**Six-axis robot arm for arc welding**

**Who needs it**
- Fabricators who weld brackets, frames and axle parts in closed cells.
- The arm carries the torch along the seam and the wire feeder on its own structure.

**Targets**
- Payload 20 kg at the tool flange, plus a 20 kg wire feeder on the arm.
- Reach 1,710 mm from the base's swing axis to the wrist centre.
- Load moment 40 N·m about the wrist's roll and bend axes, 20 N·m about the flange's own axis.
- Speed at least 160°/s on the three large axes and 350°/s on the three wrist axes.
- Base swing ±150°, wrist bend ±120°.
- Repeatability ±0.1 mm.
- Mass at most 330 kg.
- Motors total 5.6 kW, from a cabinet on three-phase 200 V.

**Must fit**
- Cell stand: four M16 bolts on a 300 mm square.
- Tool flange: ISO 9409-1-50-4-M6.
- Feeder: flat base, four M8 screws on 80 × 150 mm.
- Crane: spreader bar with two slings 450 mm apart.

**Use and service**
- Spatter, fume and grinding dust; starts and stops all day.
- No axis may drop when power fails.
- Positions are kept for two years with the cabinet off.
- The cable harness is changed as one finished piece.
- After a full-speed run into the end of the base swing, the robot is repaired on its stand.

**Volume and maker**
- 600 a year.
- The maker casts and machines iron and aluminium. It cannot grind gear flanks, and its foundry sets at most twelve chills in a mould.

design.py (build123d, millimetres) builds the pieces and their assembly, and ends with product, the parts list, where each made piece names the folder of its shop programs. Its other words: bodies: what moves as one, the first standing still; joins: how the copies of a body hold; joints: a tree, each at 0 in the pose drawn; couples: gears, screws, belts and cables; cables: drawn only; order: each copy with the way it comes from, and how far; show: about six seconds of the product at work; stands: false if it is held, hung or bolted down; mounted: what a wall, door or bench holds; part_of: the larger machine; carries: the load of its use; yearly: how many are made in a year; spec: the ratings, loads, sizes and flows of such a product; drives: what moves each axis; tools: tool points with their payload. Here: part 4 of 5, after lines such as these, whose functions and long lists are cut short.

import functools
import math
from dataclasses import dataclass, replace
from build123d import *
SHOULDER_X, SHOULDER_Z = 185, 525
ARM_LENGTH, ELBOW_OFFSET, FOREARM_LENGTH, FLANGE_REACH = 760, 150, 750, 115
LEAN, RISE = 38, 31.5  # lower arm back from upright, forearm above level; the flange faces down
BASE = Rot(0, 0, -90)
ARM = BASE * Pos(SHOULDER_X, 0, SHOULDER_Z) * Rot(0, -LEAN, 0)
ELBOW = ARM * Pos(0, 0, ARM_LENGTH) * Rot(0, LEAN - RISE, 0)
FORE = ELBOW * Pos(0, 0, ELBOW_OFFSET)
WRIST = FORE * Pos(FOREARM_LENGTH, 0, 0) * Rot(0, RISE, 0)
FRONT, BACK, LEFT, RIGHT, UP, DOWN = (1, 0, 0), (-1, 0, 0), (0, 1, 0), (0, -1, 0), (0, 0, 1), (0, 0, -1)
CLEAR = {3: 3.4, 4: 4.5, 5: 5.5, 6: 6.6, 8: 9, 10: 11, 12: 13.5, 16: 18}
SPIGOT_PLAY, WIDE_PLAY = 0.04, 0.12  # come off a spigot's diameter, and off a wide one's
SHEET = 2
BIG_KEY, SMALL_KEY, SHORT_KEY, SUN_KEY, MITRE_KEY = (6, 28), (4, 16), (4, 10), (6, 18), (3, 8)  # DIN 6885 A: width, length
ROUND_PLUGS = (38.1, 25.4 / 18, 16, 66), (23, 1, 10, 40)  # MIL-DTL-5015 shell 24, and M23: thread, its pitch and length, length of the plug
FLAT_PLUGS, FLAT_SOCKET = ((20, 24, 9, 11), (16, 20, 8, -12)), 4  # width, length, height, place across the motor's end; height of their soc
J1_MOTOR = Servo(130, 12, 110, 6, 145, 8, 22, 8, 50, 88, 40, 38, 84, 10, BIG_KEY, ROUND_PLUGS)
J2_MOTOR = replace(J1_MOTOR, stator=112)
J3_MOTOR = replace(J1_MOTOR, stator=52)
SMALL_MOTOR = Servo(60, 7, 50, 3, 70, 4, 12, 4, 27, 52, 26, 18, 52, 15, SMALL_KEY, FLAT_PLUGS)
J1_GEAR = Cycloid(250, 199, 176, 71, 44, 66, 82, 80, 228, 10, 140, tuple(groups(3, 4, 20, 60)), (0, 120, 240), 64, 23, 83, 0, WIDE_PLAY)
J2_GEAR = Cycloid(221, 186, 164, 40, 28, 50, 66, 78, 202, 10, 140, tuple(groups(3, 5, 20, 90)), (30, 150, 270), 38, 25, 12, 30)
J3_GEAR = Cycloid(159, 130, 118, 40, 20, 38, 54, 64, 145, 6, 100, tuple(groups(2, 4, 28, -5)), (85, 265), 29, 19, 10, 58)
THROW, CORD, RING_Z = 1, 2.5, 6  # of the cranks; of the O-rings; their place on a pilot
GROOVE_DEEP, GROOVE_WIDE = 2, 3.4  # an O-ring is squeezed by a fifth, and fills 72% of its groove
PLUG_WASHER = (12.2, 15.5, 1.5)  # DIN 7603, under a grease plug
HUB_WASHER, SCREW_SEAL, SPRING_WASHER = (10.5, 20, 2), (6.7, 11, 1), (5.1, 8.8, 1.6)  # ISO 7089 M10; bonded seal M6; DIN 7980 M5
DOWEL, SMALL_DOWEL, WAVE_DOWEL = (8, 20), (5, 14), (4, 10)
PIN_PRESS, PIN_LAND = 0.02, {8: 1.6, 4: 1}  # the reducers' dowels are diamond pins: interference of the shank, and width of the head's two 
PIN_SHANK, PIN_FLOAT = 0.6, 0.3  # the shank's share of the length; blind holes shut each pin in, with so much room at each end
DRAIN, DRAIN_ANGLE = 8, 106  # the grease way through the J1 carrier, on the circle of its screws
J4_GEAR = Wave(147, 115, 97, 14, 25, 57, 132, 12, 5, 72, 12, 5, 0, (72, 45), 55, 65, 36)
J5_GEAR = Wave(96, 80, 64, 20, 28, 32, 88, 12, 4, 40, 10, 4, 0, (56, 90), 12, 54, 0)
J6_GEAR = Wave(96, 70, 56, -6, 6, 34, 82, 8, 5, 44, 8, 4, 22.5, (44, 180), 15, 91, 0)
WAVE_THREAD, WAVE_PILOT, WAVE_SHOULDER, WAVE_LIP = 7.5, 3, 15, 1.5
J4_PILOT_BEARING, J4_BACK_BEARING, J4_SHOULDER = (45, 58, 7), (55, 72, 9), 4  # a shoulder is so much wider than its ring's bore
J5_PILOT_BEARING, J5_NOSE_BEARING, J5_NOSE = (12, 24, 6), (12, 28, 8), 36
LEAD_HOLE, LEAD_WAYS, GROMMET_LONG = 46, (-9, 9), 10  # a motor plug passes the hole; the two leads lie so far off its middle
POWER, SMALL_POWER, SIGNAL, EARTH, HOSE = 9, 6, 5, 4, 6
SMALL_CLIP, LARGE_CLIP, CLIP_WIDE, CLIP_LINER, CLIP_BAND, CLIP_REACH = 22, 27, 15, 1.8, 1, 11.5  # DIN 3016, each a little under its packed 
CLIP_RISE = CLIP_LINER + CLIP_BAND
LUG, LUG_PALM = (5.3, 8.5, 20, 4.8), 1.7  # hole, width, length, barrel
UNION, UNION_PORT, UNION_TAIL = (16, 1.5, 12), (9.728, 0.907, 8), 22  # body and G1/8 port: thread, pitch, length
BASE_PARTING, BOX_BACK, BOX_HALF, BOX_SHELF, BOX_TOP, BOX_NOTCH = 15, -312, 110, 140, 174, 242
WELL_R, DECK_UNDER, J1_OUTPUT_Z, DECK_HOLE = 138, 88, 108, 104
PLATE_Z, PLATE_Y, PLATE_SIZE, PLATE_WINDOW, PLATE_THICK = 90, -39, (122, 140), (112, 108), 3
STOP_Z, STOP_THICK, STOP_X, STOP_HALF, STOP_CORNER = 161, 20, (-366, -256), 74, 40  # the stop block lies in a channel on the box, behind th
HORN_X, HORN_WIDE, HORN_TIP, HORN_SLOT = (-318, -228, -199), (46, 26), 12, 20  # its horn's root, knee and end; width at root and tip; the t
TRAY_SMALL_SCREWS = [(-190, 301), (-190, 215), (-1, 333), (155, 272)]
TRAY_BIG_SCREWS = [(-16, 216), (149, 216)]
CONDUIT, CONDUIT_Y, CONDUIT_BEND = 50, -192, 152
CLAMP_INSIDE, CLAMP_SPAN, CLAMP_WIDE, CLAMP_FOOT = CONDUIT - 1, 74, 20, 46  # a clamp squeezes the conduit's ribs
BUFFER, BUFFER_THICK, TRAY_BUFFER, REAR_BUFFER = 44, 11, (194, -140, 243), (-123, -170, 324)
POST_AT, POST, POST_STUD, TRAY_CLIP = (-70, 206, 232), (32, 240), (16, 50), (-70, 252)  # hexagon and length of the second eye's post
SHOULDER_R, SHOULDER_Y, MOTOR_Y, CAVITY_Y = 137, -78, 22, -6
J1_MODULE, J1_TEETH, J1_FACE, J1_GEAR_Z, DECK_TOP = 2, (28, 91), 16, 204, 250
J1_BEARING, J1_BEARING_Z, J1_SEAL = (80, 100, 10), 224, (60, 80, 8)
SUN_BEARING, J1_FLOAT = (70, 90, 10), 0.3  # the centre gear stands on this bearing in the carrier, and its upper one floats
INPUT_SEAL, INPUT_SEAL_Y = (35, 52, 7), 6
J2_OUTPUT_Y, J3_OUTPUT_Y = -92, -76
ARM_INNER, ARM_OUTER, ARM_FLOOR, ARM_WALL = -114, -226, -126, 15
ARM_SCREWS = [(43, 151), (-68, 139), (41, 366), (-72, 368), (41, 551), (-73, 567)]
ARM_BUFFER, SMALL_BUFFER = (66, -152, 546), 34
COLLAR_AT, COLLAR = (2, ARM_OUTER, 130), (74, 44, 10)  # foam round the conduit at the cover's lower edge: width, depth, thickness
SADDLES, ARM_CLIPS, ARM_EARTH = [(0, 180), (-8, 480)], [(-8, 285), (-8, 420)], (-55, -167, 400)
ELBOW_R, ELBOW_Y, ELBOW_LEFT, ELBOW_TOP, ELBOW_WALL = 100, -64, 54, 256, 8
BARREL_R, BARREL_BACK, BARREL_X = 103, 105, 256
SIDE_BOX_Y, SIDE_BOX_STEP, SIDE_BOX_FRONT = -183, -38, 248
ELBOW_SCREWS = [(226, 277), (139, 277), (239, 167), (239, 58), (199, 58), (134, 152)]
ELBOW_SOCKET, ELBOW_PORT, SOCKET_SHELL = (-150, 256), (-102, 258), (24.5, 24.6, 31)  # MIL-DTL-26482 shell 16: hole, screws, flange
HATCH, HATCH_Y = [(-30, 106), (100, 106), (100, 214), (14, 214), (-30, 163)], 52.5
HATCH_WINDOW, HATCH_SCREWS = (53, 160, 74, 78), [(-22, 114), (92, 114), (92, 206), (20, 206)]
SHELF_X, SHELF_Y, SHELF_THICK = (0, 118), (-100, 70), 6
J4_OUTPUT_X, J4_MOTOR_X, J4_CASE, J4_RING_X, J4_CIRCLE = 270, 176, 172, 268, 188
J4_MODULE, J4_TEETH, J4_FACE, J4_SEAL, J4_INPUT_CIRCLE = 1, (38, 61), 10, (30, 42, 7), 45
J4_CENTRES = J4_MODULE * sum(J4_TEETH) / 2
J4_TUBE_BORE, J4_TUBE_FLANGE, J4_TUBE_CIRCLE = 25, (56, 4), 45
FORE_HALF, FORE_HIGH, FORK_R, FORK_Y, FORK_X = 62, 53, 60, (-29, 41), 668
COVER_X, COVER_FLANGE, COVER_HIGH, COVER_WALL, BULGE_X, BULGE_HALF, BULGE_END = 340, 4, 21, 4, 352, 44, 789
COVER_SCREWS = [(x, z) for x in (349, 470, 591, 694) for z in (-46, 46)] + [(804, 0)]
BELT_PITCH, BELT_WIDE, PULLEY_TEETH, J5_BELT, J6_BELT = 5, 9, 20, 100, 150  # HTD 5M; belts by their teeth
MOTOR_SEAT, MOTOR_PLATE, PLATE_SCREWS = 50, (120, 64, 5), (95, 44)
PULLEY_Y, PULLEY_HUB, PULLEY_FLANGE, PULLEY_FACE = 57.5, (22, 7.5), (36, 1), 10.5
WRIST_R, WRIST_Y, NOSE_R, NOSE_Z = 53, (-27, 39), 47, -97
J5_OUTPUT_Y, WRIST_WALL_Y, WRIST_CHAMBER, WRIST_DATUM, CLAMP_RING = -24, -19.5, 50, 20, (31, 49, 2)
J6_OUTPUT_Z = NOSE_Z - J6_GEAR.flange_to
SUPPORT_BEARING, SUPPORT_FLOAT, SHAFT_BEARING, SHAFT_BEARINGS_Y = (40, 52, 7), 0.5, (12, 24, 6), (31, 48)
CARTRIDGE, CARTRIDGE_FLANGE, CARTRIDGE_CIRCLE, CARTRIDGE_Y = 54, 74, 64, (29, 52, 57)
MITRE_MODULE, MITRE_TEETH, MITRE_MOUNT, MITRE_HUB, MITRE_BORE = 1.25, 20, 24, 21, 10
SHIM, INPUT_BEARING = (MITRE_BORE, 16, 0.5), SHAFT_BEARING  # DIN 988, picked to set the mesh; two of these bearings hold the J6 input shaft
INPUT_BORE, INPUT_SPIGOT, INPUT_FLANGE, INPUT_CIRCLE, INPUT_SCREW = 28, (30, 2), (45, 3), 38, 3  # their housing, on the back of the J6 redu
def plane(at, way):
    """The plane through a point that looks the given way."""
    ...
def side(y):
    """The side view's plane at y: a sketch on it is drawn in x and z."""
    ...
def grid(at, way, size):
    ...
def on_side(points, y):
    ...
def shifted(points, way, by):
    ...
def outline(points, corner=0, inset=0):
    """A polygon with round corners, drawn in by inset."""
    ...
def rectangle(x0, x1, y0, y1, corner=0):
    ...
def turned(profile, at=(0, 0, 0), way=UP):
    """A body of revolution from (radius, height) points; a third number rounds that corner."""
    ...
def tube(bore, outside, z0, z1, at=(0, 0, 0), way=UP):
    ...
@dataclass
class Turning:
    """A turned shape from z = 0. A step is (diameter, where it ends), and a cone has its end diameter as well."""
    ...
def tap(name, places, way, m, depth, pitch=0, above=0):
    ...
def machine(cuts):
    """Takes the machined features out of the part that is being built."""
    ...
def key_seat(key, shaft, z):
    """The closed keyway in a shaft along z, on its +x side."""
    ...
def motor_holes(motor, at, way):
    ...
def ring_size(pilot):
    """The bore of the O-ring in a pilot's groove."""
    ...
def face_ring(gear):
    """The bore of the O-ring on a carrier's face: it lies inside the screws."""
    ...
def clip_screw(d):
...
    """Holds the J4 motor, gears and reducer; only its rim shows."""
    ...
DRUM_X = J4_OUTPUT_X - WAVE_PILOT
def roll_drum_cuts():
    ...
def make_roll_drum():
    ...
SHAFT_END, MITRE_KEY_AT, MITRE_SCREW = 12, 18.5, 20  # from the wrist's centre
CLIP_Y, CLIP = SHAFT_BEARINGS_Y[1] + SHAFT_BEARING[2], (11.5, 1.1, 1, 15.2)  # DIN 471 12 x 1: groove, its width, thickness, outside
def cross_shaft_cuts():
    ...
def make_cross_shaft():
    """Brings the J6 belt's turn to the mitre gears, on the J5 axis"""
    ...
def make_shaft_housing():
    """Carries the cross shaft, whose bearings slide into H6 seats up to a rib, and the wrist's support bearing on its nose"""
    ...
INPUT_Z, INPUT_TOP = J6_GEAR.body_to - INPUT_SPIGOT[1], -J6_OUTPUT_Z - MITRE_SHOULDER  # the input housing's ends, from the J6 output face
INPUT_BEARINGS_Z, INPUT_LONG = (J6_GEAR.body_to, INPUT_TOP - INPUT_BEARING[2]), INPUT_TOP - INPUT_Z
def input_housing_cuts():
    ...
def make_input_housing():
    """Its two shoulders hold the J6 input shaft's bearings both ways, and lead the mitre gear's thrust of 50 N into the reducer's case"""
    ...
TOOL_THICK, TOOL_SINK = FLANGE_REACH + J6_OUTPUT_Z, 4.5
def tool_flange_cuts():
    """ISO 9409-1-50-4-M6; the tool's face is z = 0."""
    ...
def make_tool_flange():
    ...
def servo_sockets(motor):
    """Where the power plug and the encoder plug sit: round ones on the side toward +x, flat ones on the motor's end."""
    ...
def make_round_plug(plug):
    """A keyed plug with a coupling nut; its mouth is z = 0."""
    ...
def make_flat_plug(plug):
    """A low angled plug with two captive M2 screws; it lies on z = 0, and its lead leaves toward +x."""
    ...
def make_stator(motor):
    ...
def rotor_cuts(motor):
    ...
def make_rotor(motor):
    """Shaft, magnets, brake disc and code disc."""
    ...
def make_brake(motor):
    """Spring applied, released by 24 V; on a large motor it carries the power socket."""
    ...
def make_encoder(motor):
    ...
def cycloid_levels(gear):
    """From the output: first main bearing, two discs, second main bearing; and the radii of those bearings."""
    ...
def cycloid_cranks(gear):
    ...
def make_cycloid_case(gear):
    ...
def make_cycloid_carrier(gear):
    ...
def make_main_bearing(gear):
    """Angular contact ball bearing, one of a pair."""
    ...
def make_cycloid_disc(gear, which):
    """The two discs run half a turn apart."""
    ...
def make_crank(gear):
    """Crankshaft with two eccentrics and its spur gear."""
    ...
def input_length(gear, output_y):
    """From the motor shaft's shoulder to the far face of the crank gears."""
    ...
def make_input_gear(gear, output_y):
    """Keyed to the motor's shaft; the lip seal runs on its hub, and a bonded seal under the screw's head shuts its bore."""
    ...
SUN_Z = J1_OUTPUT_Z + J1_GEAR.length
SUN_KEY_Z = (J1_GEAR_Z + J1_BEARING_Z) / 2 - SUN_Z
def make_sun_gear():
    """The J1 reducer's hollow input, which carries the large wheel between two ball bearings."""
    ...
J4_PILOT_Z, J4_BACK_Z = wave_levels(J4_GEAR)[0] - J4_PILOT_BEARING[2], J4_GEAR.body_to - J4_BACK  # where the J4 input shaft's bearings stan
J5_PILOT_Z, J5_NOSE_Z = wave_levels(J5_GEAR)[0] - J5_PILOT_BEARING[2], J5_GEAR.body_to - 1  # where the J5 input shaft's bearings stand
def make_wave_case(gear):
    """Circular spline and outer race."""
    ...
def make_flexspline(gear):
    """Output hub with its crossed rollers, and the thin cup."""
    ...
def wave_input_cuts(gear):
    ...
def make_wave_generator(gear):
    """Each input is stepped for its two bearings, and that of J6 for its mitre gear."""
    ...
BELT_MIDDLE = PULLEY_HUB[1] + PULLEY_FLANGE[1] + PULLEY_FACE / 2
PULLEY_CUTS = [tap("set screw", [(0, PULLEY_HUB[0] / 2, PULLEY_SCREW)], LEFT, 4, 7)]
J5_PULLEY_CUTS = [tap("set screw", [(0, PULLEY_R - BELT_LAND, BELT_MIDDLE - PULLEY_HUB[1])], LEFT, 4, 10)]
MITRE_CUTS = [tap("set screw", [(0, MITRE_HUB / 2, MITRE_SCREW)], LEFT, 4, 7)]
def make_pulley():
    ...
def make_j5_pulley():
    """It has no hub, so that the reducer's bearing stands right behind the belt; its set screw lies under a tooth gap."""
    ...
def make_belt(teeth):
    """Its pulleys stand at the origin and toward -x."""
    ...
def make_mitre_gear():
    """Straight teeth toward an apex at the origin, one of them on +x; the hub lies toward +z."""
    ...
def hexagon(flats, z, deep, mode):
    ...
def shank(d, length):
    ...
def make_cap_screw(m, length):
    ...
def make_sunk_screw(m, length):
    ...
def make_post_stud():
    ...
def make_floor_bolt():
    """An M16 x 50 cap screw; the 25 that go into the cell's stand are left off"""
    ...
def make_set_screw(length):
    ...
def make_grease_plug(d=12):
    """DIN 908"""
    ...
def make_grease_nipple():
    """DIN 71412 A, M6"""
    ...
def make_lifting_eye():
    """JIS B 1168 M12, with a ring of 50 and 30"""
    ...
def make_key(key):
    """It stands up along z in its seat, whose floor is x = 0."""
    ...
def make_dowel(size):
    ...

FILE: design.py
@functools.cache
def make_diamond_pin(size):
    """Its shank, under z = 0, is pressed into the link. Its head is relieved along x, toward the pilot, so it clocks the reducer and leaves the centring to the pilot."""
    d, long = size
    shank, r, land, nose = PIN_SHANK * long, (d - SPIGOT_PLAY) / 2, PIN_LAND[d] / 2, 0.15 * d
    with BuildPart() as pin:
        extrude(outline([(0.35 * d, 0), (land, d / 2), (-land, d / 2), (-0.35 * d, 0), (-land, -d / 2), (land, -d / 2)]), amount=long - shank, dir=UP)
        add(turned([(0, 0), (r, 0), (r, long - shank - 2 * nose), (r - nose, long - shank), (0, long - shank)]), mode=Mode.INTERSECT)
        add(turned([(0, -shank), (d / 2 - 0.4, -shank), ((d + PIN_PRESS) / 2, 0.4 - shank), ((d + PIN_PRESS) / 2, 0), (0, 0)]))
    return pin.part


@functools.cache
def make_bearing_ring(size, outer):
    """The balls are drawn as a ridge on the inner ring, which runs in the outer ring's groove"""
    (bore, outside, wide), play = size, 0.03 * outer
    land = bore + 0.317 * (outside - bore) + 2 * play
    track = [(land, 0.3 * wide - play), (land + 0.12 * (outside - bore), 0.7 * wide + play), (land, wide)]
    return (Turning([(outside, wide)], track, 0.3) if outer else Turning(track, [(bore, wide)], 0.3)).solid()


@functools.cache
def make_lip_seal(size):
    """DIN 3760 A: the air side lies on z = 0."""
    r, room, wide = size[0] / 2, (size[1] - size[0]) / 2, size[2]
    case = [(0.93, 0), (1, 0.1), (1, 0.9), (0.93, 1), (0.76, 1), (0.72, 0.28)]
    lip = [(0.3, 0.28), (0.25, 0.42), (0.36, 0.6), (0.36, 0.95), (0.23, 0.95), (0, 0.72), (0.2, 0.28), (0.22, 0)]
    return turned([(r + a * room, b * wide) for a, b in case] + [(r + a * wide, b * wide) for a, b in lip])


@functools.cache
def make_o_ring(bore):
    with BuildPart() as cord:
        Torus((bore + CORD) / 2, CORD / 2)
    return cord.part


def make_circlip():
    with BuildPart() as clip:
        add(tube(CLIP[0], CLIP[3], 0, CLIP[2]))
        with Locations((0, -CLIP[3] / 2, 0)):
            Box(3.3, 8, 4, mode=Mode.SUBTRACT)
    return clip.part


SPACER_CUTS = [tap("thread", [(0, 0, SPACER)], UP, 3, SPACER)]


@functools.cache
def make_spacer():
    with BuildPart() as spacer:
        hexagon(5.5, SPACER, SPACER, Mode.ADD)
        machine(SPACER_CUTS)
    return spacer.part


@functools.cache
def make_lock_nut(m):
    """ISO 7040, with a nylon ring"""
    flats, hexagon_high, high = {5: (8, 4.7, 6.2), 6: (10, 5.2, 7)}[m]
    with BuildPart() as nut:
        hexagon(flats, hexagon_high, hexagon_high, Mode.ADD)
        add(turned([(0, hexagon_high), (0.47 * flats, hexagon_high), (0.4 * flats, high), (0, high)]))
        Hole(m / 2)
    return nut.part


@functools.cache
def make_washer(size):
    return tube(*size[:2], 0, size[2])


@functools.cache
def make_spring_washer():
    """A split ring, drawn pressed flat."""
    with BuildPart() as washer:
        add(make_washer(SPRING_WASHER))
        with Locations((-SPRING_WASHER[1] / 2, 0, 0)):
            Box(SPRING_WASHER[1] / 2, 0.5, 4 * SPRING_WASHER[2], mode=Mode.SUBTRACT)
    return washer.part


# ================================================================ harness fittings, bought
@functools.cache
def make_clip_band(d):
    """A P-clip, drawn closed: the bundle runs along y, and the legs lie on z = 0 toward +x."""
    middle, reach = (0, 0, d / 2 + CLIP_RISE), clip_screw(d)
    with BuildPart() as band:
        add(tube(0, d + 2 * CLIP_RISE, -CLIP_WIDE / 2, CLIP_WIDE / 2, middle, LEFT))
        add(plate(holed(rectangle(0, reach + CLIP_WIDE / 2, -CLIP_WIDE / 2, CLIP_WIDE / 2), [(reach, 0)], 6.4), 2 * CLIP_BAND))
        add(tube(0, d + 2 * CLIP_LINER, -CLIP_WIDE, CLIP_WIDE, middle, LEFT), mode=Mode.SUBTRACT)
    return band.part


@functools.cache
def make_clip_liner(d):
    with BuildPart() as liner:
        add(tube(d, d + 2 * CLIP_LINER, -CLIP_WIDE / 2 - 1, CLIP_WIDE / 2 + 1, (0, 0, d / 2 + CLIP_RISE), LEFT))
    return liner.part


@functools.cache
def make_grommet(hole, ways):
    """Split rubber, drawn tight in its hole; a way is (u, v, diameter). The collar lies on z = 0."""
    r = hole / 2 + 0.2
    with BuildPart() as grommet:
        add(turned([(0, -GROMMET_LONG), (r - 1, -GROMMET_LONG), (r, 2 - GROMMET_LONG), (r, 0), (r + 3.5, 0), (r + 3.5, 3, 1), (0, 3)]))
        for u, v, d in ways:
            with Locations((u, v)):
                Hole(d / 2)
    return grommet.part


@functools.cache
def make_earth_lug():
    """Its palm lies on z = 0, and the wire leaves toward +x."""
    hole, wide, long, barrel = LUG
    with BuildPart() as lug:
        add(plate(holed(rectangle(-wide / 2, long / 2, -wide / 2, wide / 2, 3), [(0, 0)], hole), LUG_PALM))
        add(tube(3.1, barrel, long / 2 - 2, long - wide / 2, (0, 0, barrel / 2 + 0.1), FRONT))
    return lug.part


@functools.cache
def make_air_union():
    """Bulkhead union: a G1/8 port in front, a push-in socket behind; the collar lies on z = 0."""
    (d, _, long), (port, _, deep) = UNION, UNION_PORT
    with BuildPart() as union:
        hexagon(19, 6, 6, Mode.ADD)
        add(turned([*shank(d, long), (0, 0)]))
        add(tube(0, 12, -UNION_TAIL, -long))
        add(turned([(0, -UNION_TAIL), (HOSE / 2, -UNION_TAIL), (HOSE / 2, -7), (2.25, -7), (2.25, 6 - deep), (port / 2, 6 - deep), (port / 2, 6), (0, 6)]), mode=Mode.SUBTRACT)
    return union.part


def make_union_nut():
    with BuildPart() as nut:
        hexagon(19, 2.8, 2.8, Mode.ADD)
        Hole(UNION[0] / 2)
    return nut.part


RECEPTACLE_FLANGE, RECEPTACLE_TAIL = 2.5, 14


@functools.cache
def make_receptacle(size, capped=False):
    """MIL-DTL-26482 box receptacle, keyed; its flange lies on z = 0. One ring of its contacts is drawn"""
    (hole, screws, flange), high = size, RECEPTACLE_FLANGE + 16
    with BuildPart() as shell:
        with BuildSketch():
            RectangleRounded(flange, flange, 3)
            with GridLocations(screws, screws, 2, 2):
                Circle(CLEAR[3] / 2, mode=Mode.SUBTRACT)
        extrude(amount=RECEPTACLE_FLANGE)
        add(Pos(0, 0, -RECEPTACLE_TAIL) * Turning([(hole - 0.5, RECEPTACLE_TAIL + high)]).solid())
        if capped:
            add(Pos(0, 0, 8) * Turning([(hole + 3, 14)], edge=1.5).solid())
        else:
            add(tube(0, hole - 5, RECEPTACLE_FLANGE + 3, high), mode=Mode.SUBTRACT)
            with Locations((0, hole / 2 - 3, high - 7)):
                Box(2.4, 2, 13)
            with Locations((0, 0, RECEPTACLE_FLANGE + 7)):
                with PolarLocations(hole / 2 - 8, 12), Locations((0, 0)):
                    Cylinder(0.8, 8)
    return shell.part


def make_power_inlet():
    """Bulkhead housing with two levers and a frame for four modules; its flange lies on z = 0."""
    (long, wide), screws, flange, thick = POWER_SHELL
    with BuildPart() as housing:
        with BuildSketch():
            RectangleRounded(*flange, 4)
            with GridLocations(*screws, 2, 2):
                Circle(CLEAR[4] / 2, mode=Mode.SUBTRACT)
        extrude(amount=thick)
        extrude(rectangle(-long / 2 - 5.5, long / 2 + 5.5, -flange[1] / 2, flange[1] / 2, 4), amount=29, dir=UP)
        extrude(rectangle(1 - long / 2, long / 2 - 1, 0.5 - wide / 2, wide / 2 - 0.5, 1), amount=RECEPTACLE_TAIL, dir=DOWN)
        extrude(Plane.XY.offset(RECEPTACLE_TAIL) * rectangle(-long / 2, long / 2, -wide / 2, wide / 2, 1), amount=15, dir=UP, mode=Mode.SUBTRACT)
        Box(len(MODULES) * MODULE_SIZE[0], MODULE_SIZE[1], 4 * RECEPTACLE_TAIL, mode=Mode.SUBTRACT)
        with Locations((0, 0, 22)), GridLocations(0, flange[1] + 5, 1, 2):
            Box(60, 5, 12)
    return housing.part


@functools.cache
def make_inlet_module(pins, d):
    """A crimp insert, which unclips from the frame backward and stays on its leads. One row of its contacts is drawn"""
    with BuildPart() as module:
        Box(*MODULE_SIZE, 2 * RECEPTACLE_TAIL)
        with Locations((0, 0, RECEPTACLE_TAIL + 5)), GridLocations(0, (MODULE_SIZE[1] - 4) / pins, 1, pins):
            Cylinder(d / 2, 10)
    return module.part


# ================================================================ where things stand
def at(frame, point, way=UP, toward=None):
    """A place in a link's frame: a piece's z lies along `way`, its x along `toward`."""
    return frame * (Plane(point, x_dir=toward, z_dir=way) if toward else plane(point, way)).location


def up(z):
    return Pos(0, 0, z)


J1_CASE = at(BASE, (0, 0, J1_OUTPUT_Z))
J2_CASE, J2_CARRIER = at(BASE, (SHOULDER_X, J2_OUTPUT_Y, SHOULDER_Z), LEFT), at(ARM, (0, J2_OUTPUT_Y, 0), LEFT)
J3_CASE, J3_CARRIER = at(ELBOW, (0, J3_OUTPUT_Y, 0), LEFT), at(ARM, (0, J3_OUTPUT_Y, ARM_LENGTH), LEFT)
J4_UNIT = at(FORE, (J4_OUTPUT_X, 0, 0), BACK, DOWN)
J5_CASE, J5_OUTPUT = at(FORE, J5_AXIS + (0, J5_OUTPUT_Y, 0), RIGHT), at(WRIST, (0, J5_OUTPUT_Y, 0), RIGHT)
J6_UNIT = at(WRIST, (0, 0, J6_OUTPUT_Z))
SUN = at(BASE, (0, 0, SUN_Z), UP, RIGHT)
CROSS = at(FORE, J5_AXIS, LEFT, DOWN)
MITRE_TURN = 90 + 180 / MITRE_TEETH - RISE  # a gap of the second mitre gear meets a tooth of the first
MITRE = WRIST * Rot(0, 0, MITRE_TURN) * at(Location(), (0, 0, 0), DOWN)
MOTORS = {  # shaft along z, sockets toward x
    "J1": (J1_MOTOR, at(BASE, J1_MOTOR_AT, DOWN, BACK)),
    "J2": (J2_MOTOR, at(BASE, (SHOULDER_X, MOTOR_Y, SHOULDER_Z), RIGHT, BACK)),
    "J3": (J3_MOTOR, at(ELBOW, (0, MOTOR_Y, 0), RIGHT, UP)),
    "J4": (SMALL_MOTOR, at(FORE, (J4_MOTOR_X, 0, J4_CENTRES), FRONT, DOWN)),
    "J5": (SMALL_MOTOR, at(FORE, *WRIST_MOTORS[0], BACK)),
    "J6": (SMALL_MOTOR, at(FORE, *WRIST_MOTORS[1], BACK)),
}
M1, M2, M3, M4, M5, M6 = (place for _, place in MOTORS.values())
BIG_MOTORS, SMALL_MOTORS = (M1, M2, M3), (M4, M5, M6)
GEAR_CASE, DRUM = at(FORE, (J4_MOTOR_X, 0, 0), FRONT), at(FORE, (DRUM_X, 0, 0), FRONT)
J4_WHEEL_AT, J4_TUBE_AT = J4_UNIT * up(J4_GEAR.shaft_to - WAVE_PILOT), at(FORE, (J4_TUBE_X, 0, 0), BACK)
REAR, LID = at(BASE, PLATE_AT, BACK), at(BASE, LID_AT, BACK)
BOARD, BRACKET = at(LID, (0, 0, -SPACER), DOWN), at(REAR, (clip_screw(LARGE_CLIP), 0, 0), DOWN)
BASE_CLIP = Vector(BOX_BACK + BRACKET_CLIP, PLATE_Y, PLATE_Z + BRACKET_Y[0])
LARGE_CLIP_AT = at(BASE, BASE_CLIP, DOWN, LEFT)
SMALL_CLIPS = [at(BASE, (TRAY_CLIP[0], CLIP_SEAT_Y, TRAY_CLIP[1]), RIGHT, UP), *[at(ARM, p, RIGHT) for p in on_side(ARM_CLIPS, CLIP_SEAT_Y)], at(ELBOW, ELBOW_CLIP_SEAT, RIGHT)]
CONDUIT_CLAMPS = [BASE * TRAY_CLAMP.location, *[at(ARM, p, RIGHT) for p in CLAMPS]]
STOP = BASE * up(STOP_Z)
LUGS = [at(BASE, BASE_EARTH, BACK, LEFT), at(REAR, (*PLATE_EARTH, 0), DOWN, LEFT), at(ARM, ARM_EARTH, RIGHT, DOWN)]
UNIONS = [REAR * Pos(*AIR_INLET, PLATE_THICK), at(ELBOW, PORT_AT, FRONT)]
GROMMETS = [at(BASE, J1_LEAD_HOLE, LEFT, UP), at(BASE, J2_LEAD_HOLE, LEFT), at(ELBOW, J3_LEAD_HOLE, LEFT)]
TUBE_WAYS = ((4, -4, SMALL_POWER), (4, 4, SIGNAL), (-4, 4, SMALL_POWER), (-4, -4, SIGNAL))  # the J5 and J6 leads in the J4 tube
FORE_COVERS = [FORE * Rot(a, 0, 0) * Pos(0, -FORE_HALF, 0) for a in (0, 180)]
BUFFERS = [at(BASE, TRAY_BUFFER, FRONT), at(BASE, REAR_BUFFER), at(ARM, ARM_BUFFER, FRONT), ARM * HORN.location]
EYES = [at(BASE, EYE_AT) * Rot(0, 0, 45), at(BASE, POST_AT) * up(POST[1]) * Rot(0, 0, 90)]
PULLEYS = [M5 * up(PULLEY_Y - MOTOR_SEAT), M6 * up(PULLEY_Y - MOTOR_SEAT), CROSS * up(PULLEY_Y)]
J5_PULLEY = J5_CASE * up(PULLEY_Y + PULLEY_HUB[1] + J5_OUTPUT_Y)
SHAFT_BEARINGS = [CROSS * up(y) for y in SHAFT_BEARINGS_Y]
SUPPORT = CROSS * up(WRIST_Y[1] - SUPPORT_BEARING[2])
J6_INPUT, INPUT_BEARINGS = J6_UNIT * Rot(0, 0, MITRE_TURN), [J6_UNIT * up(z) for z in INPUT_BEARINGS_Z]
INPUT_ENDS = [m * up(J2_MOTOR.shoulder + input_length(gear, y)) for m, gear, y in ((M2, J2_GEAR, J2_OUTPUT_Y), (M3, J3_GEAR, J3_OUTPUT_Y))]


def key_place(frame, key_cut):
    return frame * Pos(key_cut.places[0] - (key_cut.depth, 0, 0))


def places(frame, points, way, by=0):
    return [at(frame, p, way) for p in shifted(points, way, by)]


def on_cut(frame, cut, by=0):
    return places(frame, cut.places, cut.way, by)


def on_flange(axis):
    motor, frame = MOTORS[axis]
    return places(frame, motor_holes(motor, (0, 0, 0), UP), DOWN, motor.flange)

def on_case(frame, gear, skip=None):
    return places(frame, case_holes(gear, (0, 0, gear.flange_from), UP, skip), DOWN)


# Screws and set screws go in with threadlocker, unless a lock nut or a spring washer locks them; it is not listed as a join
SCREWS = {  # ISO 4762, class 12.9: thread, length, places
    "Stop block screw": (12, 40, places(BASE, STOP_HOLES, UP, STOP_THICK)),
    "Connector plate screw": (6, 12, places(BASE, PLATE_HOLES, BACK, PLATE_THICK)),
    "Power inlet screw": (4, 10, places(REAR, POWER_HOLES, UP, PLATE_THICK + POWER_SHELL[3])),
    "Inlet screw": (3, 6, places(REAR, INLET_HOLES, DOWN, RECEPTACLE_FLANGE)),
    "Bracket screw": (5, 14, [REAR * Pos(u, v, PLATE_THICK) for u, v in BRACKET_SCREWS]),
    "Large clip screw": (6, 14, [LARGE_CLIP_AT * Pos(clip_screw(LARGE_CLIP), 0, 2 * CLIP_BAND)]),
    "Small clip screw": (6, 12, [place * Pos(clip_screw(SMALL_CLIP), 0, 2 * CLIP_BAND) for place in SMALL_CLIPS]),
    "Earth stud": (5, 12, [REAR * Pos(*PLATE_EARTH, PLATE_THICK)]),
    "Earth screw": (5, 12, [place * up(LUG_PALM + SPRING_WASHER[2]) for place in LUGS[::2]]),
    "Lid screw": (6, 12, places(BASE, LID_HOLES, BACK, PLATE_THICK)),
    "Spacer screw": (3, 6, places(LID, BOARD_HOLES, UP, PLATE_THICK)),
    "Board screw": (3, 6, places(LID, BOARD_HOLES, DOWN, SPACER + BOARD_THICK)),
    "J1 case screw": (10, 40, on_case(J1_CASE, J1_GEAR, 90)),
    "J1 carrier screw": (10, 35, places(BASE, DECK_HOLES, DOWN)),
    "J1 tube screw": (5, 12, on_cut(BASE * up(J1_TUBE_Z), j1_tube_cuts()[0])),
    "J1 pinion screw": (6, 16, [M1 * up(J1_MOTOR.shoulder + J1_PINION.length + PLATE_THICK)]),
    "J1 motor screw": (8, 25, on_flange("J1")),
    "Duct cover screw": (6, 10, places(BASE, DUCT_HOLES, UP, SHEET)),
    "Tray cover screw": (6, 16, places(BASE, on_side(TRAY_SMALL_SCREWS, TRAY_COVER_Y), RIGHT)),
    "Tray lifting screw": (10, 20, places(BASE, on_side(TRAY_BIG_SCREWS, TRAY_COVER_Y), RIGHT)),
    "Lifting plate screw": (4, 8, places(BASE, LIFT_PLATE_HOLES, RIGHT, SHEET)),
    "J2 case screw": (10, 40, on_case(J2_CASE, J2_GEAR)),
    "J2 hub screw": (10, 45, places(ARM, HUB_HOLES, RIGHT, HUB_WASHER[2])),
    "J2 input screw": (6, 65, [INPUT_ENDS[0] * up(SCREW_SEAL[2])]),
    "J2 motor screw": (8, 25, on_flange("J2")),
    "Clamp screw": (6, 12, [place * Pos(u * CLAMP_SPAN / 2, 0, SHEET) for place in CONDUIT_CLAMPS for u in (-1, 1)]),
    "Arm cover screw": (6, 12, places(ARM, on_side(ARM_SCREWS, ARM_OUTER), RIGHT, SHEET)),
    "J3 case screw": (6, 30, on_case(J3_CASE, J3_GEAR)),
    "J3 hub screw": (10, 35, places(ARM, TOP_HOLES, RIGHT, HUB_WASHER[2])),
    "J3 input screw": (6, 50, [INPUT_ENDS[1] * up(SCREW_SEAL[2])]),
    "J3 motor screw": (8, 25, on_flange("J3")),
    "Elbow cover screw": (6, 16, places(ELBOW, on_side(ELBOW_SCREWS, SIDE_BOX_Y), RIGHT, COVER_FLANGE)),
    "Hatch screw": (5, 10, places(ELBOW, on_side(HATCH_SCREWS, HATCH_Y), LEFT, SHEET)),
    "Socket screw": (3, 6, places(ELBOW, SOCKET_HOLES, FRONT, PLATE_THICK + RECEPTACLE_FLANGE)),
    "Socket plate screw": (3, 10, places(ELBOW, SOCKET_PLATE_HOLES, FRONT, PLATE_THICK)),
    "J4 rim screw": (5, 16, places(ELBOW, BARREL_HOLES, FRONT, J4_RING_X - BARREL_X - J4_SINK)),
    "J4 case screw": (5, 20, on_cut(GEAR_CASE, j4_gear_case_cuts()[2], J4_GEAR.flange_to - J4_GEAR.flange_from)),
    "J4 wheel screw": (4, 14, on_cut(J4_WHEEL_AT, j4_wheel_cuts()[0])),
    "J4 motor screw": (4, 16, on_flange("J4")),
    "J4 output screw": (5, 16, on_cut(DRUM, roll_drum_cuts()[0])),
    "J4 tube screw": (3, 10, on_cut(J4_TUBE_AT, j4_tube_cuts()[0])),
    "Root screw": (5, 20, places(FORE, ROOT_HOLES, FRONT)),
    "J5 case screw": (4, 16, places(FORE, J5_CASE_HOLES, RIGHT, J5_GEAR.flange_to - J5_GEAR.flange_from)),
    "J5 output screw": (4, 12, places(WRIST, J5_OUTPUT_HOLES, LEFT, CLAMP_RING[2])),
    "J5 motor screw": (4, 12, on_flange("J5")),
    "J5 plate screw": (4, 12, places(M5, grid((-PLATE_SHIFT.X, 0, MOTOR_PLATE[2]), UP, PLATE_SCREWS), UP)),
    "J6 motor screw": (4, 12, on_flange("J6")),
    "J6 plate screw": (4, 12, places(M6, grid((-PLATE_SHIFT.X, 0, MOTOR_PLATE[2]), UP, PLATE_SCREWS), UP)),
    "Housing screw": (4, 12, places(FORE, CARTRIDGE_HOLES, LEFT, CARTRIDGE_Y[2] - CARTRIDGE_Y[1])),
    "Right cover screw": (4, 10, places(FORE_COVERS[0], on_side(COVER_SCREWS, -COVER_FLANGE), RIGHT)),
    "Left cover screw": (4, 10, places(FORE_COVERS[1], on_side(COVER_SCREWS, -COVER_FLANGE), RIGHT)),
    "Input housing screw": (INPUT_SCREW, 6, on_cut(J6_UNIT * up(INPUT_Z), input_housing_cuts()[0])),
    "J6 case screw": (5, 16, places(WRIST, J6_CASE_HOLES, DOWN, J6_GEAR.flange_to - J6_GEAR.flange_from - J4_SINK)),
    "Tool flange screw": (4, 14, on_cut(WRIST * up(-FLANGE_REACH), tool_flange_cuts()[0], -TOOL_SINK)),
}
BIG_KEYS = [key_place(m, rotor_cuts(J1_MOTOR)[0]) for m in BIG_MOTORS]
SMALL_KEYS = [*[key_place(m, rotor_cuts(SMALL_MOTOR)[0]) for m in SMALL_MOTORS], key_place(CROSS * up(SHAFT_END), cross_shaft_cuts()[1])]
MITRE_KEYS = [key_place(CROSS * up(SHAFT_END), cross_shaft_cuts()[0]), key_place(J6_INPUT, wave_input_cuts(J6_GEAR)[0])]
PLUGS_AT = [frame * foot.location for motor, frame in MOTORS.values() for foot in servo_sockets(motor)]
WAVE_DOWELS = [at(frame, p, UP, tuple(p)) for frame, gear in ((J4_UNIT, J4_GEAR), (J5_OUTPUT, J5_GEAR), (J6_UNIT, J6_GEAR)) for p in wave_dowel(gear)]
SHELF_SCREW = (8, 20)  # ISO 10642
DOWELS = [at(frame, p, UP, tuple(p)) for frame, gear in ((J1_CASE, J1_GEAR), (J2_CARRIER, J2_GEAR), (J3_CARRIER, J3_GEAR)) for p in dowel_place(gear, (0, 0, 0), UP)]
NIPPLES = [at(BASE, J1_NIPPLE, LEFT), at(BASE, J2_NIPPLE, LEFT), at(ELBOW, J3_NIPPLE, DOWN)]
OUTLETS = [at(BASE, J1_OUTLET, LEFT), *places(ARM, PLUGS, RIGHT)]


def screws(name):
    m, length, where = SCREWS[name]
    return [place * make_cap_screw(m, length) for place in where]


if __name__ == "__main__":
    assembly = Compound(children=[
        BASE * make_base(),  # Base-1
        *[place * make_floor_bolt() for place in places(BASE, FLOOR_HOLES, UP)],  # Floor bolt
        STOP * make_stop_block(),  # Stop block-1
        at(STOP, (HORN_X[1], 0, HORN_TIP / 2), FRONT) * make_stop_buffer(),  # Stop buffer-1
        *screws("Stop block screw"),  # Stop block screw
        REAR * make_connector_plate(),  # Connector plate-1
        *screws("Connector plate screw"),  # Connector plate screw
        REAR * Pos(*POWER_INLET, PLATE_THICK) * make_power_inlet(),  # Power inlet-1
        *[REAR * Pos(u, v, PLATE_THICK) * make_inlet_module(3, 4) for u, v in MODULES[:3]],  # Large inlet module
        REAR * Pos(*MODULES[3], PLATE_THICK) * make_inlet_module(6, 1.6),  # Small inlet module-1
        *screws("Power inlet screw"),  # Power inlet screw
        REAR * Pos(*SIGNAL_INLET, -RECEPTACLE_FLANGE) * make_receptacle(INLET_SHELL),  # Signal inlet-1
        *screws("Inlet screw"),  # Inlet screw
        *[place * make_air_union() for place in UNIONS],  # Air union
        at(REAR, (*AIR_INLET, 0), DOWN) * make_union_nut(),  # Union nut-1
        BRACKET * make_harness_bracket(),  # Harness bracket-1
        *screws("Bracket screw"),  # Bracket screw
        *[BRACKET * Pos(x, y, PLATE_THICK) * make_lock_nut(5) for x, y in BRACKET_HOLES],  # Bracket nut
        LARGE_CLIP_AT * make_clip_band(LARGE_CLIP),  # Large clip band-1
        LARGE_CLIP_AT * make_clip_liner(LARGE_CLIP),  # Large clip liner-1
        *screws("Large clip screw"),  # Large clip screw
        at(BRACKET, (0, BRACKET_Y[0] + PLATE_THICK, BRACKET_CLIP), LEFT) * make_lock_nut(6),  # Clip nut-1
        *[place * make_clip_band(SMALL_CLIP) for place in SMALL_CLIPS],  # Small clip band
        *[place * make_clip_liner(SMALL_CLIP) for place in SMALL_CLIPS],  # Small clip liner
        *screws("Small clip screw"),  # Small clip screw
        *[place * make_grommet(LEAD_HOLE, ((LEAD_WAYS[0], 0, POWER), (LEAD_WAYS[1], 0, SIGNAL))) for place in GROMMETS],  # Lead grommet
        *[place * make_earth_lug() for place in LUGS],  # Earth lug
        *[place * up(LUG_PALM) * make_spring_washer() for place in LUGS[::2]],  # Earth washer
        *screws("Earth screw"),  # Earth screw
        *screws("Earth stud"),  # Earth stud
        LUGS[1] * up(LUG_PALM) * make_lock_nut(5),  # Earth nut-1
        LID * make_battery_lid(),  # Battery lid-1
        *screws("Lid screw"),  # Lid screw
        *[place * make_spacer() for place in places(LID, BOARD_HOLES, DOWN)],  # Spacer
        *screws("Spacer screw"),  # Spacer screw
        BOARD * make_battery_board(),  # Battery board-1
        *screws("Board screw"),  # Board screw
        J1_CASE * make_cycloid_case(J1_GEAR),  # J1 reducer case-1
        J1_CASE * make_cycloid_carrier(J1_GEAR),  # J1 carrier-1
        *[J1_CASE * up(z) * make_main_bearing(J1_GEAR) for z in cycloid_levels(J1_GEAR)[0][::3]],  # J1 main bearing
        J1_CASE * make_cycloid_disc(J1_GEAR, 0),  # J1 first disc-1
        J1_CASE * make_cycloid_disc(J1_GEAR, 1),  # J1 second disc-1
        *[J1_CASE * Pos(p) * make_crank(J1_GEAR) for p in cycloid_cranks(J1_GEAR)],  # J1 crank
        J1_CASE * up(J1_GEAR.flange_to + RING_Z) * make_o_ring(ring_size(J1_GEAR.pilot)),  # J1 case ring-1
        *screws("J1 case screw"),  # J1 case screw
        SUN * make_sun_gear(),  # J1 sun gear-1
        SUN * up(-SUN_BEARING[2]) * make_bearing_ring(SUN_BEARING, False),  # Sun bearing inner ring-1
        SUN * up(-SUN_BEARING[2]) * make_bearing_ring(SUN_BEARING, True),  # Sun bearing outer ring-1
        J1_CASE * Pos(J1_DRAIN) * up(-GROOVE_DEEP / 2) * make_o_ring(DRAIN),  # Drain ring-1
        key_place(SUN, key_seat(SUN_KEY, J1_BEARING[0], SUN_KEY_Z)) * make_key(SUN_KEY),  # Sun gear key-1
        SUN * up(J1_GEAR_Z - SUN_Z) * make_j1_wheel(),  # J1 wheel-1
        BASE * up(J1_BEARING_Z) * make_bearing_ring(J1_BEARING, False),  # Wheel bearing inner ring-1
        BASE * up(J1_BEARING_Z) * make_bearing_ring(J1_BEARING, True),  # Wheel bearing outer ring-1
        at(BASE, (0, 0, J1_BEARING_Z + J1_BEARING[2] + 1 + J1_SEAL[2]), DOWN) * make_lip_seal(J1_SEAL),  # J1 seal-1
        BASE * up(J1_TUBE_Z) * make_j1_tube(),  # J1 tube-1
        BASE * up(J1_TUBE_Z + J1_TUBE_RING) * make_o_ring(ring_size(J1_GEAR.bore)),  # J1 tube ring-1
        *screws("J1 tube screw"),  # J1 tube screw
        *screws("J1 carrier screw"),  # J1 carrier screw
        *[place * make_diamond_pin(DOWEL) for place in DOWELS],  # Carrier dowel
        BASE * make_turret(),  # Turret-1
        M1 * make_stator(J1_MOTOR),  # J1 stator-1
        M1 * make_rotor(J1_MOTOR),  # J1 rotor-1
        M1 * make_brake(J1_MOTOR),  # J1 brake-1
        M1 * make_encoder(J1_MOTOR),  # J1 encoder-1
        M1 * up(GROOVE_DEEP / 2) * make_o_ring(J1_MOTOR.pilot),  # J1 motor ring-1
        *screws("J1 motor screw"),  # J1 motor screw
        M1 * up(J1_MOTOR.shoulder) * make_j1_pinion(),  # J1 pinion-1
        M1 * up(J1_MOTOR.shoulder + J1_PINION.length) * make_pinion_washer(),  # Pinion washer-1
        *screws("J1 pinion screw"),  # J1 pinion screw
        *[place * make_key(BIG_KEY) for place in BIG_KEYS],  # Large key
        *[place * make_round_plug(ROUND_PLUGS[0]) for place in PLUGS_AT[:6:2]],  # Large power plug
        *[place * make_round_plug(ROUND_PLUGS[1]) for place in PLUGS_AT[1:6:2]],  # Large encoder plug
        *[place * make_grease_nipple() for place in NIPPLES],  # Grease nipple
        at(BASE, DUCT_MIDDLE) * make_duct_cover(),  # Duct cover-1
        *screws("Duct cover screw"),  # Duct cover screw
        BASE * make_tray_cover(),  # Tray cover-1
        *screws("Tray cover screw"),  # Tray cover screw
        *screws("Tray lifting screw"),  # Tray lifting screw
        at(BASE, LIFT_PLATE_AT, RIGHT) * make_lifting_plate(),  # Lifting plate-1
        *screws("Lifting plate screw"),  # Lifting plate screw
        at(BASE, POST_AT) * up(POST_STUD[1] / 2) * make_post_stud(),  # Post stud-1
        at(BASE, POST_AT) * make_lifting_post(),  # Lifting post-1
        *[place * make_lifting_eye() for place in EYES],  # Lifting eye
        BUFFERS[0] * make_tray_buffer(),  # Tray buffer-1
        BUFFERS[1] * make_rear_buffer(),  # Rear buffer-1
        *[place * make_arm_buffer() for place in BUFFERS[2:]],  # Arm buffer
        *[place * up(STUD[4]) * make_buffer_stud() for place in BUFFERS],  # Buffer stud
        J2_CASE * make_cycloid_case(J2_GEAR),  # J2 reducer case-1
        J2_CARRIER * make_cycloid_carrier(J2_GEAR),  # J2 carrier-1
        *[J2_CARRIER * up(z) * make_main_bearing(J2_GEAR) for z in cycloid_levels(J2_GEAR)[0][::3]],  # J2 main bearing
        J2_CARRIER * make_cycloid_disc(J2_GEAR, 0),  # J2 first disc-1
        J2_CARRIER * make_cycloid_disc(J2_GEAR, 1),  # J2 second disc-1
        *[J2_CARRIER * Pos(p) * make_crank(J2_GEAR) for p in cycloid_cranks(J2_GEAR)],  # J2 crank
        J2_CASE * up(J2_GEAR.flange_to + RING_Z) * make_o_ring(ring_size(J2_GEAR.pilot)),  # J2 case ring-1
        J2_CARRIER * up(-GROOVE_DEEP / 2) * make_o_ring(face_ring(J2_GEAR)),  # J2 carrier ring-1
        *screws("J2 case screw"),  # J2 case screw
        M2 * make_stator(J2_MOTOR),  # J2 stator-1
        M2 * make_rotor(J2_MOTOR),  # J2 rotor-1
        M2 * make_brake(J2_MOTOR),  # J2 brake-1
        M2 * make_encoder(J2_MOTOR),  # J2 encoder-1
        *screws("J2 motor screw"),  # J2 motor screw
        M2 * up(J2_MOTOR.shoulder) * make_input_gear(J2_GEAR, J2_OUTPUT_Y),  # J2 input gear-1
        *[place * make_washer(SCREW_SEAL) for place in INPUT_ENDS],  # Screw seal
        *screws("J2 input screw"),  # J2 input screw
        *[m * up(MOTOR_Y - INPUT_SEAL_Y - INPUT_SEAL[2]) * make_lip_seal(INPUT_SEAL) for m in (M2, M3)],  # Input seal
        ARM * make_lower_arm(),  # Lower arm-1
        *[place * make_washer(HUB_WASHER) for place in places(ARM, HUB_HOLES, RIGHT)],  # J2 hub washer
        *screws("J2 hub screw"),  # J2 hub screw
        *[place * make_washer(HUB_WASHER) for place in places(ARM, TOP_HOLES, RIGHT)],  # J3 hub washer
        *screws("J3 hub screw"),  # J3 hub screw
        *[place * make_washer(PLUG_WASHER) for place in OUTLETS],  # Plug washer
        *[place * up(PLUG_WASHER[2]) * make_grease_plug() for place in OUTLETS],  # Grease plug
        *[place * make_conduit_clamp() for place in CONDUIT_CLAMPS],  # Conduit clamp
        *screws("Clamp screw"),  # Clamp screw
        ARM * side(ARM_OUTER).location * make_arm_cover(),  # Arm cover-1
        at(ARM, COLLAR_AT) * make_conduit_collar(),  # Conduit collar-1
        *screws("Arm cover screw"),  # Arm cover screw
        ELBOW * make_elbow_housing(),  # Elbow housing-1
        J3_CASE * make_cycloid_case(J3_GEAR),  # J3 reducer case-1
        J3_CARRIER * make_cycloid_carrier(J3_GEAR),  # J3 carrier-1
        *[J3_CARRIER * up(z) * make_main_bearing(J3_GEAR) for z in cycloid_levels(J3_GEAR)[0][::3]],  # J3 main bearing
        J3_CARRIER * make_cycloid_disc(J3_GEAR, 0),  # J3 first disc-1
        J3_CARRIER * make_cycloid_disc(J3_GEAR, 1),  # J3 second disc-1
        *[J3_CARRIER * Pos(p) * make_crank(J3_GEAR) for p in cycloid_cranks(J3_GEAR)],  # J3 crank
        J3_CASE * up(J3_GEAR.flange_to + RING_Z) * make_o_ring(ring_size(J3_GEAR.pilot)),  # J3 case ring-1
        J3_CARRIER * up(-GROOVE_DEEP / 2) * make_o_ring(face_ring(J3_GEAR)),  # J3 carrier ring-1
        *screws("J3 case screw"),  # J3 case screw
        M3 * make_stator(J3_MOTOR),  # J3 stator-1
        M3 * make_rotor(J3_MOTOR),  # J3 rotor-1
        M3 * make_brake(J3_MOTOR),  # J3 brake-1
        M3 * make_encoder(J3_MOTOR),  # J3 encoder-1
        *screws("J3 motor screw"),  # J3 motor screw
        M3 * up(J3_MOTOR.shoulder) * make_input_gear(J3_GEAR, J3_OUTPUT_Y),  # J3 input gear-1
        *screws("J3 input screw"),  # J3 input screw
        ELBOW * make_elbow_cover(),  # Elbow cover-1
        *screws("Elbow cover screw"),  # Elbow cover screw
        ELBOW * side(HATCH_Y + SHEET).location * make_motor_hatch(),  # Motor hatch-1
        *screws("Hatch screw"),  # Hatch screw

        ELBOW * up(ELBOW_TOP) * make_feeder_shelf(),  # Feeder shelf-1
        *[place * make_sunk_screw(*SHELF_SCREW) for place in places(ELBOW, SHELF_HOLES, UP, SHELF_THICK)],  # Shelf screw
        at(ELBOW, SOCKET_AT, FRONT) * make_socket_plate(),  # Socket plate-1
        *screws("Socket plate screw"),  # Socket plate screw
        at(ELBOW, SOCKET_AT, FRONT) * up(PLATE_THICK) * make_receptacle(SOCKET_SHELL, True),  # Torch socket-1
        *screws("Socket screw"),  # Socket screw
        GEAR_CASE * make_j4_gear_case(),  # J4 gear case-1
        *screws("J4 rim screw"),  # J4 rim screw
        GEAR_CASE * up(J4_SEAL_Z) * make_lip_seal(J4_SEAL),  # J4 seal-1
        J4_UNIT * make_wave_case(J4_GEAR),  # J4 circular spline-1
        J4_UNIT * make_flexspline(J4_GEAR),  # J4 flexspline-1
        J4_UNIT * make_wave_generator(J4_GEAR),  # J4 wave generator-1
        J4_UNIT * up(J4_PILOT_Z) * make_bearing_ring(J4_PILOT_BEARING, False),  # J4 pilot bearing inner ring-1
        J4_UNIT * up(J4_PILOT_Z) * make_bearing_ring(J4_PILOT_BEARING, True),  # J4 pilot bearing outer ring-1
        J4_UNIT * up(J4_BACK_Z) * make_bearing_ring(J4_BACK_BEARING, False),  # J4 back bearing inner ring-1
        J4_UNIT * up(J4_BACK_Z) * make_bearing_ring(J4_BACK_BEARING, True),  # J4 back bearing outer ring-1
        *screws("J4 case screw"),  # J4 case screw
        J4_WHEEL_AT * make_j4_wheel(),  # J4 wheel-1
        *screws("J4 wheel screw"),  # J4 wheel screw
        *[m * make_stator(SMALL_MOTOR) for m in SMALL_MOTORS],  # Wrist stator
        *[m * make_rotor(SMALL_MOTOR) for m in SMALL_MOTORS],  # Wrist rotor
        *[m * make_brake(SMALL_MOTOR) for m in SMALL_MOTORS],  # Wrist brake
        *[m * make_encoder(SMALL_MOTOR) for m in SMALL_MOTORS],  # Wrist encoder
        *[place * make_flat_plug(FLAT_PLUGS[0]) for place in PLUGS_AT[6::2]],  # Small power plug
        *[place * make_flat_plug(FLAT_PLUGS[1]) for place in PLUGS_AT[7::2]],  # Small encoder plug
        *[place * make_key(SMALL_KEY) for place in SMALL_KEYS],  # Small key
        *screws("J4 motor screw"),  # J4 motor screw
        M4 * up(SMALL_MOTOR.shoulder) * make_j4_pinion(),  # J4 pinion-1
        on_cut(M4 * up(SMALL_MOTOR.shoulder), j4_pinion_cuts()[0])[0] * make_set_screw(6),  # Pinion set screw-1
        *[place * make_diamond_pin(WAVE_DOWEL) for place in WAVE_DOWELS],  # Output dowel
        DRUM * make_roll_drum(),  # Roll drum-1
        *screws("J4 output screw"),  # J4 output screw
        J4_TUBE_AT * make_j4_tube(),  # J4 tube-1
        at(FORE, (J4_TUBE_X, 0, 0), FRONT) * make_grommet(J4_TUBE_BORE, TUBE_WAYS),  # Tube grommet-1
        J4_TUBE_AT * up(J4_TUBE.length) * make_grommet(J4_TUBE_BORE, ((0, 0, J4_TUBE_BORE - 5),)),  # Tube bush-1
        *screws("J4 tube screw"),  # J4 tube screw
        at(FORE, ROOT_DOWEL - (SMALL_DOWEL[1] / 2, 0, 0), FRONT) * make_dowel(SMALL_DOWEL),  # Root dowel-1
        FORE * make_forearm(),  # Forearm-1
        *screws("Root screw"),  # Root screw
        *[m * make_motor_plate() for m in (M5, M6)],  # Motor plate
        *screws("J5 motor screw"),  # J5 motor screw
        *screws("J5 plate screw"),  # J5 plate screw
        *screws("J6 motor screw"),  # J6 motor screw
        *screws("J6 plate screw"),  # J6 plate screw
        *[place * make_pulley() for place in PULLEYS],  # Pulley
        *[on_cut(place, PULLEY_CUTS[0])[0] * make_set_screw(5) for place in PULLEYS],  # Pulley set screw
        J5_PULLEY * make_j5_pulley(),  # J5 pulley-1
        at(J5_PULLEY, (0, J5_GEAR.shaft / 2 + 5, J5_PULLEY_CUTS[0].places[0].Z), LEFT) * make_set_screw(5),  # J5 pulley set screw-1
        key_place(J5_CASE, wave_input_cuts(J5_GEAR)[0]) * make_key(SHORT_KEY),  # Short key-1
        at(FORE, J5_AXIS - (0, PULLEY_Y + BELT_MIDDLE, 0), RIGHT) * make_belt(J5_BELT),  # J5 belt-1
        at(FORE, J5_AXIS + (0, PULLEY_Y + BELT_MIDDLE, 0), LEFT) * make_belt(J6_BELT),  # J6 belt-1
        *[place * make_forearm_cover() for place in FORE_COVERS],  # Forearm cover
        *screws("Right cover screw"),  # Right cover screw
        *screws("Left cover screw"),  # Left cover screw
        J5_CASE * make_wave_case(J5_GEAR),  # J5 circular spline-1
        J5_OUTPUT * make_flexspline(J5_GEAR),  # J5 flexspline-1
        J5_CASE * make_wave_generator(J5_GEAR),  # J5 wave generator-1
        J5_CASE * up(J5_PILOT_Z) * make_bearing_ring(J5_PILOT_BEARING, False),  # J5 pilot bearing inner ring-1
        J5_CASE * up(J5_PILOT_Z) * make_bearing_ring(J5_PILOT_BEARING, True),  # J5 pilot bearing outer ring-1
        J5_CASE * up(J5_NOSE_Z) * make_bearing_ring(J5_NOSE_BEARING, False),  # J5 nose bearing inner ring-1
        J5_CASE * up(J5_NOSE_Z) * make_bearing_ring(J5_NOSE_BEARING, True),  # J5 nose bearing outer ring-1
        *screws("J5 case screw"),  # J5 case screw
        WRIST * make_wrist_body(),  # Wrist body-1
        at(WRIST, (0, WRIST_WALL_Y, 0), LEFT) * make_clamp_ring(),  # Clamp ring-1
        *screws("J5 output screw"),  # J5 output screw
        CROSS * up(CARTRIDGE_Y[0]) * make_shaft_housing(),  # Shaft housing-1
        *screws("Housing screw"),  # Housing screw
        SUPPORT * make_bearing_ring(SUPPORT_BEARING, False),  # Support bearing inner ring-1
        SUPPORT * make_bearing_ring(SUPPORT_BEARING, True),  # Support bearing outer ring-1
        *[place * make_bearing_ring(SHAFT_BEARING, False) for place in SHAFT_BEARINGS],  # Shaft bearing inner ring
        *[place * make_bearing_ring(SHAFT_BEARING, True) for place in SHAFT_BEARINGS],  # Shaft bearing outer ring
        CROSS * up(SHAFT_END) * make_cross_shaft(),  # Cross shaft-1
        CROSS * up(CLIP_Y) * make_circlip(),  # Circlip-1
        *[place * make_mitre_gear() for place in (CROSS, MITRE)],  # Mitre gear
        *[on_cut(place, MITRE_CUTS[0], 5 - (MITRE_HUB - MITRE_BORE) / 2)[0] * make_set_screw(5) for place in (CROSS, MITRE)],  # Mitre set screw
        *[place * make_key(MITRE_KEY) for place in MITRE_KEYS],  # Mitre key
        *[place * up(MITRE_MOUNT) * make_washer(SHIM) for place in (CROSS, MITRE)],  # Mitre shim
        J6_UNIT * up(INPUT_Z) * make_input_housing(),  # Input housing-1
        *screws("Input housing screw"),  # Input housing screw
        *[place * make_bearing_ring(INPUT_BEARING, False) for place in INPUT_BEARINGS],  # Input bearing inner ring
        *[place * make_bearing_ring(INPUT_BEARING, True) for place in INPUT_BEARINGS],  # Input bearing outer ring
        J6_UNIT * make_wave_case(J6_GEAR),  # J6 circular spline-1
        J6_UNIT * make_flexspline(J6_GEAR),  # J6 flexspline-1
        J6_INPUT * make_wave_generator(J6_GEAR),  # J6 wave generator-1
        *screws("J6 case screw"),  # J6 case screw
        WRIST * up(-FLANGE_REACH) * make_tool_flange(),  # Tool flange-1
        *screws("Tool flange screw"),  # Tool flange screw
    ])


# ================================================================ harness
def world(frame, point):
    return (frame * Pos(point)).position


def heading(frame, way):
    return world(frame, way) - world(frame, (0, 0, 0))


def corner(body, frame, point, radius=0):
    """A corner of a cable's way. Two bodies: the bend between them flexes with their joint."""
    return (body, body) if isinstance(body, str) else body, world(frame, point), radius


def beside(corners, u, v):
    """The corners of a lead that runs at (u, v) beside the middle line of the harness."""
    points = [p for _, p, _ in corners]
    ways = [(b - a).normalized() for a, b in zip(points, points[1:])]
    off, moved = Plane((0, 0, 0), x_dir=heading(BASE, LEFT), z_dir=ways[0]).from_local_coords((u, v)), []
    for (bodies, p, radius), before, after in zip(corners, ways[:1] + ways, ways + ways[-1:]):
        off -= before * (off.dot(before + after) / before.dot(before + after))
        inward = (after - before).normalized() if (after - before).length > 1e-6 else Vector()
        moved.append((bodies, p + off, radius and radius - off.dot(inward) * (before + after).length / 2))
        off -= after * off.dot(after)
    return moved


def cable(d, corners, finish="black rubber"):
    """Straight runs between round corners."""
    points, through = [p for _, p, _ in corners], []
    ways = [(b - a).normalized() for a, b in zip(points, points[1:])]
    for (bodies, p, radius), before, after in zip(corners, ways[:1] + ways, ways + ways[-1:]):
        reach = (max(radius, 3.04 * d) if radius else 3.3 * d) * math.tan(math.radians(before.get_angle(after)) / 2)
        for body, place, way in ((bodies[0], p - before * reach, before), (bodies[1], p + after * reach, after)):
            if not through or (place - Vector(through[-1][1])).length > 2:
                through.append([body, list(place), list(way)])
    return {"d": d, "finish": finish, "through": through}


def plugged(body, number, lead_in):
    """The last two corners of a lead: in line with its plug, and the plug's end."""
    if number < 6:
        return [corner(body, PLUGS_AT[number], (0, 0, ROUND_PLUGS[number % 2][3] + ahead)) for ahead in (lead_in, 0)]
    _, long, high, _ = FLAT_PLUGS[number % 2]
    return [corner(body, PLUGS_AT[number], (long / 2 + ahead, 0, high / 2)) for ahead in (lead_in, 0)]


def crimped(body, number):
    """The last two corners of an earth wire: in line with its lug, and in the lug's barrel."""
    _, wide, long, barrel = LUG
    return [corner(body, LUGS[number], (long - wide / 2 + ahead, 0, barrel / 2)) for ahead in (18, -4)]


def behind(place, tail):
    """The back of an inlet or union in the connector plate."""
    return Vector(BOX_BACK - PLATE_THICK + tail, PLATE_Y + place[0], PLATE_Z - place[1])


def in_arm(x, z, radius):
    return corner("lower arm", ARM, (x, CONDUIT_Y, z), radius)


def in_spout(along, radius=0):
    return corner("elbow", ELBOW, SPOUT_AT + SPOUT_WAY * along, radius)


POWER_TAIL, AIR_TAIL = behind(POWER_INLET, RECEPTACLE_TAIL), behind(AIR_INLET, UNION_TAIL - 10)
SIGNAL_TAIL = behind(SIGNAL_INLET, PLATE_THICK + RECEPTACLE_FLANGE + RECEPTACLE_TAIL)
ORANGE, GREEN = "#e07020 rubber", "#7fb530 rubber"
J2_LEAD, J1_LEAD, J3_LEAD = ((POWER, ORANGE, behind(place, RECEPTACLE_TAIL), 0) for place in MODULES[:3])  # diameter, finish, where it starts, how far it is spread there
SMALL_LEAD, SIGNAL_LEAD = (SMALL_POWER, ORANGE, behind(MODULES[3], RECEPTACLE_TAIL), 1), (SIGNAL, "black rubber", SIGNAL_TAIL, 0.9)
EARTH_WIRE, AIR_HOSE = (EARTH, GREEN, POWER_TAIL - (0, 34, 0), 0), (HOSE, "#3a78c8 plastic", AIR_TAIL, 0)
TRUNK_Z = BASE_CLIP.Z - CLIP_RISE - LARGE_CLIP / 2
GRIPPED = [(9.2, 284), (11.2, 323), (9.2, 226), (11.2, 187), (9.2, 35), (11.2, 134), (2, 255), (11.2, 161),  # radius and angle of each lead in the large clip,
           (10.7, 352), (5.1, 346), (4, 88), (11.2, 108), (6.5, 176), (10.7, 79), (6.7, 136)]  # whose liner they squeeze by 0.2 all round
# Each conduit is held at both ends and stands out in a bow, which is longer than the straight way between its clamps at any angle of its joint.
# At the ends of J2 the bow closes to R91, and at those of J3 to R84. So the conduits are polyurethane hose on a spring wire, made to flex to R60,
# and the leads lie loose in them and are robot cable, made to flex to 7.5 diameters: R68 for the thickest.
J2_BOW = [corner("turret", BASE, below_shoulder(216), CONDUIT_BEND), corner(("turret", "lower arm"), BASE, (256, -256, 507), CONDUIT_BEND), in_arm(SADDLES[0][0], 141, CONDUIT_BEND)]
J3_BOW = [in_arm(SADDLES[1][0], 528, CONDUIT_BEND), corner(("lower arm", "elbow"), ARM, (-110, -190, 765), CONDUIT_BEND), in_spout(-32, CONDUIT_BEND)]
TO_TUBE = [corner("base", BASE, p, radius) for p, radius in (((-246, PLATE_Y, TRUNK_Z), 30), ((-192, PLATE_Y, TRUNK_Z), 50), ((-125, -18, 36), 50), ((0, 0, 36), 50))]
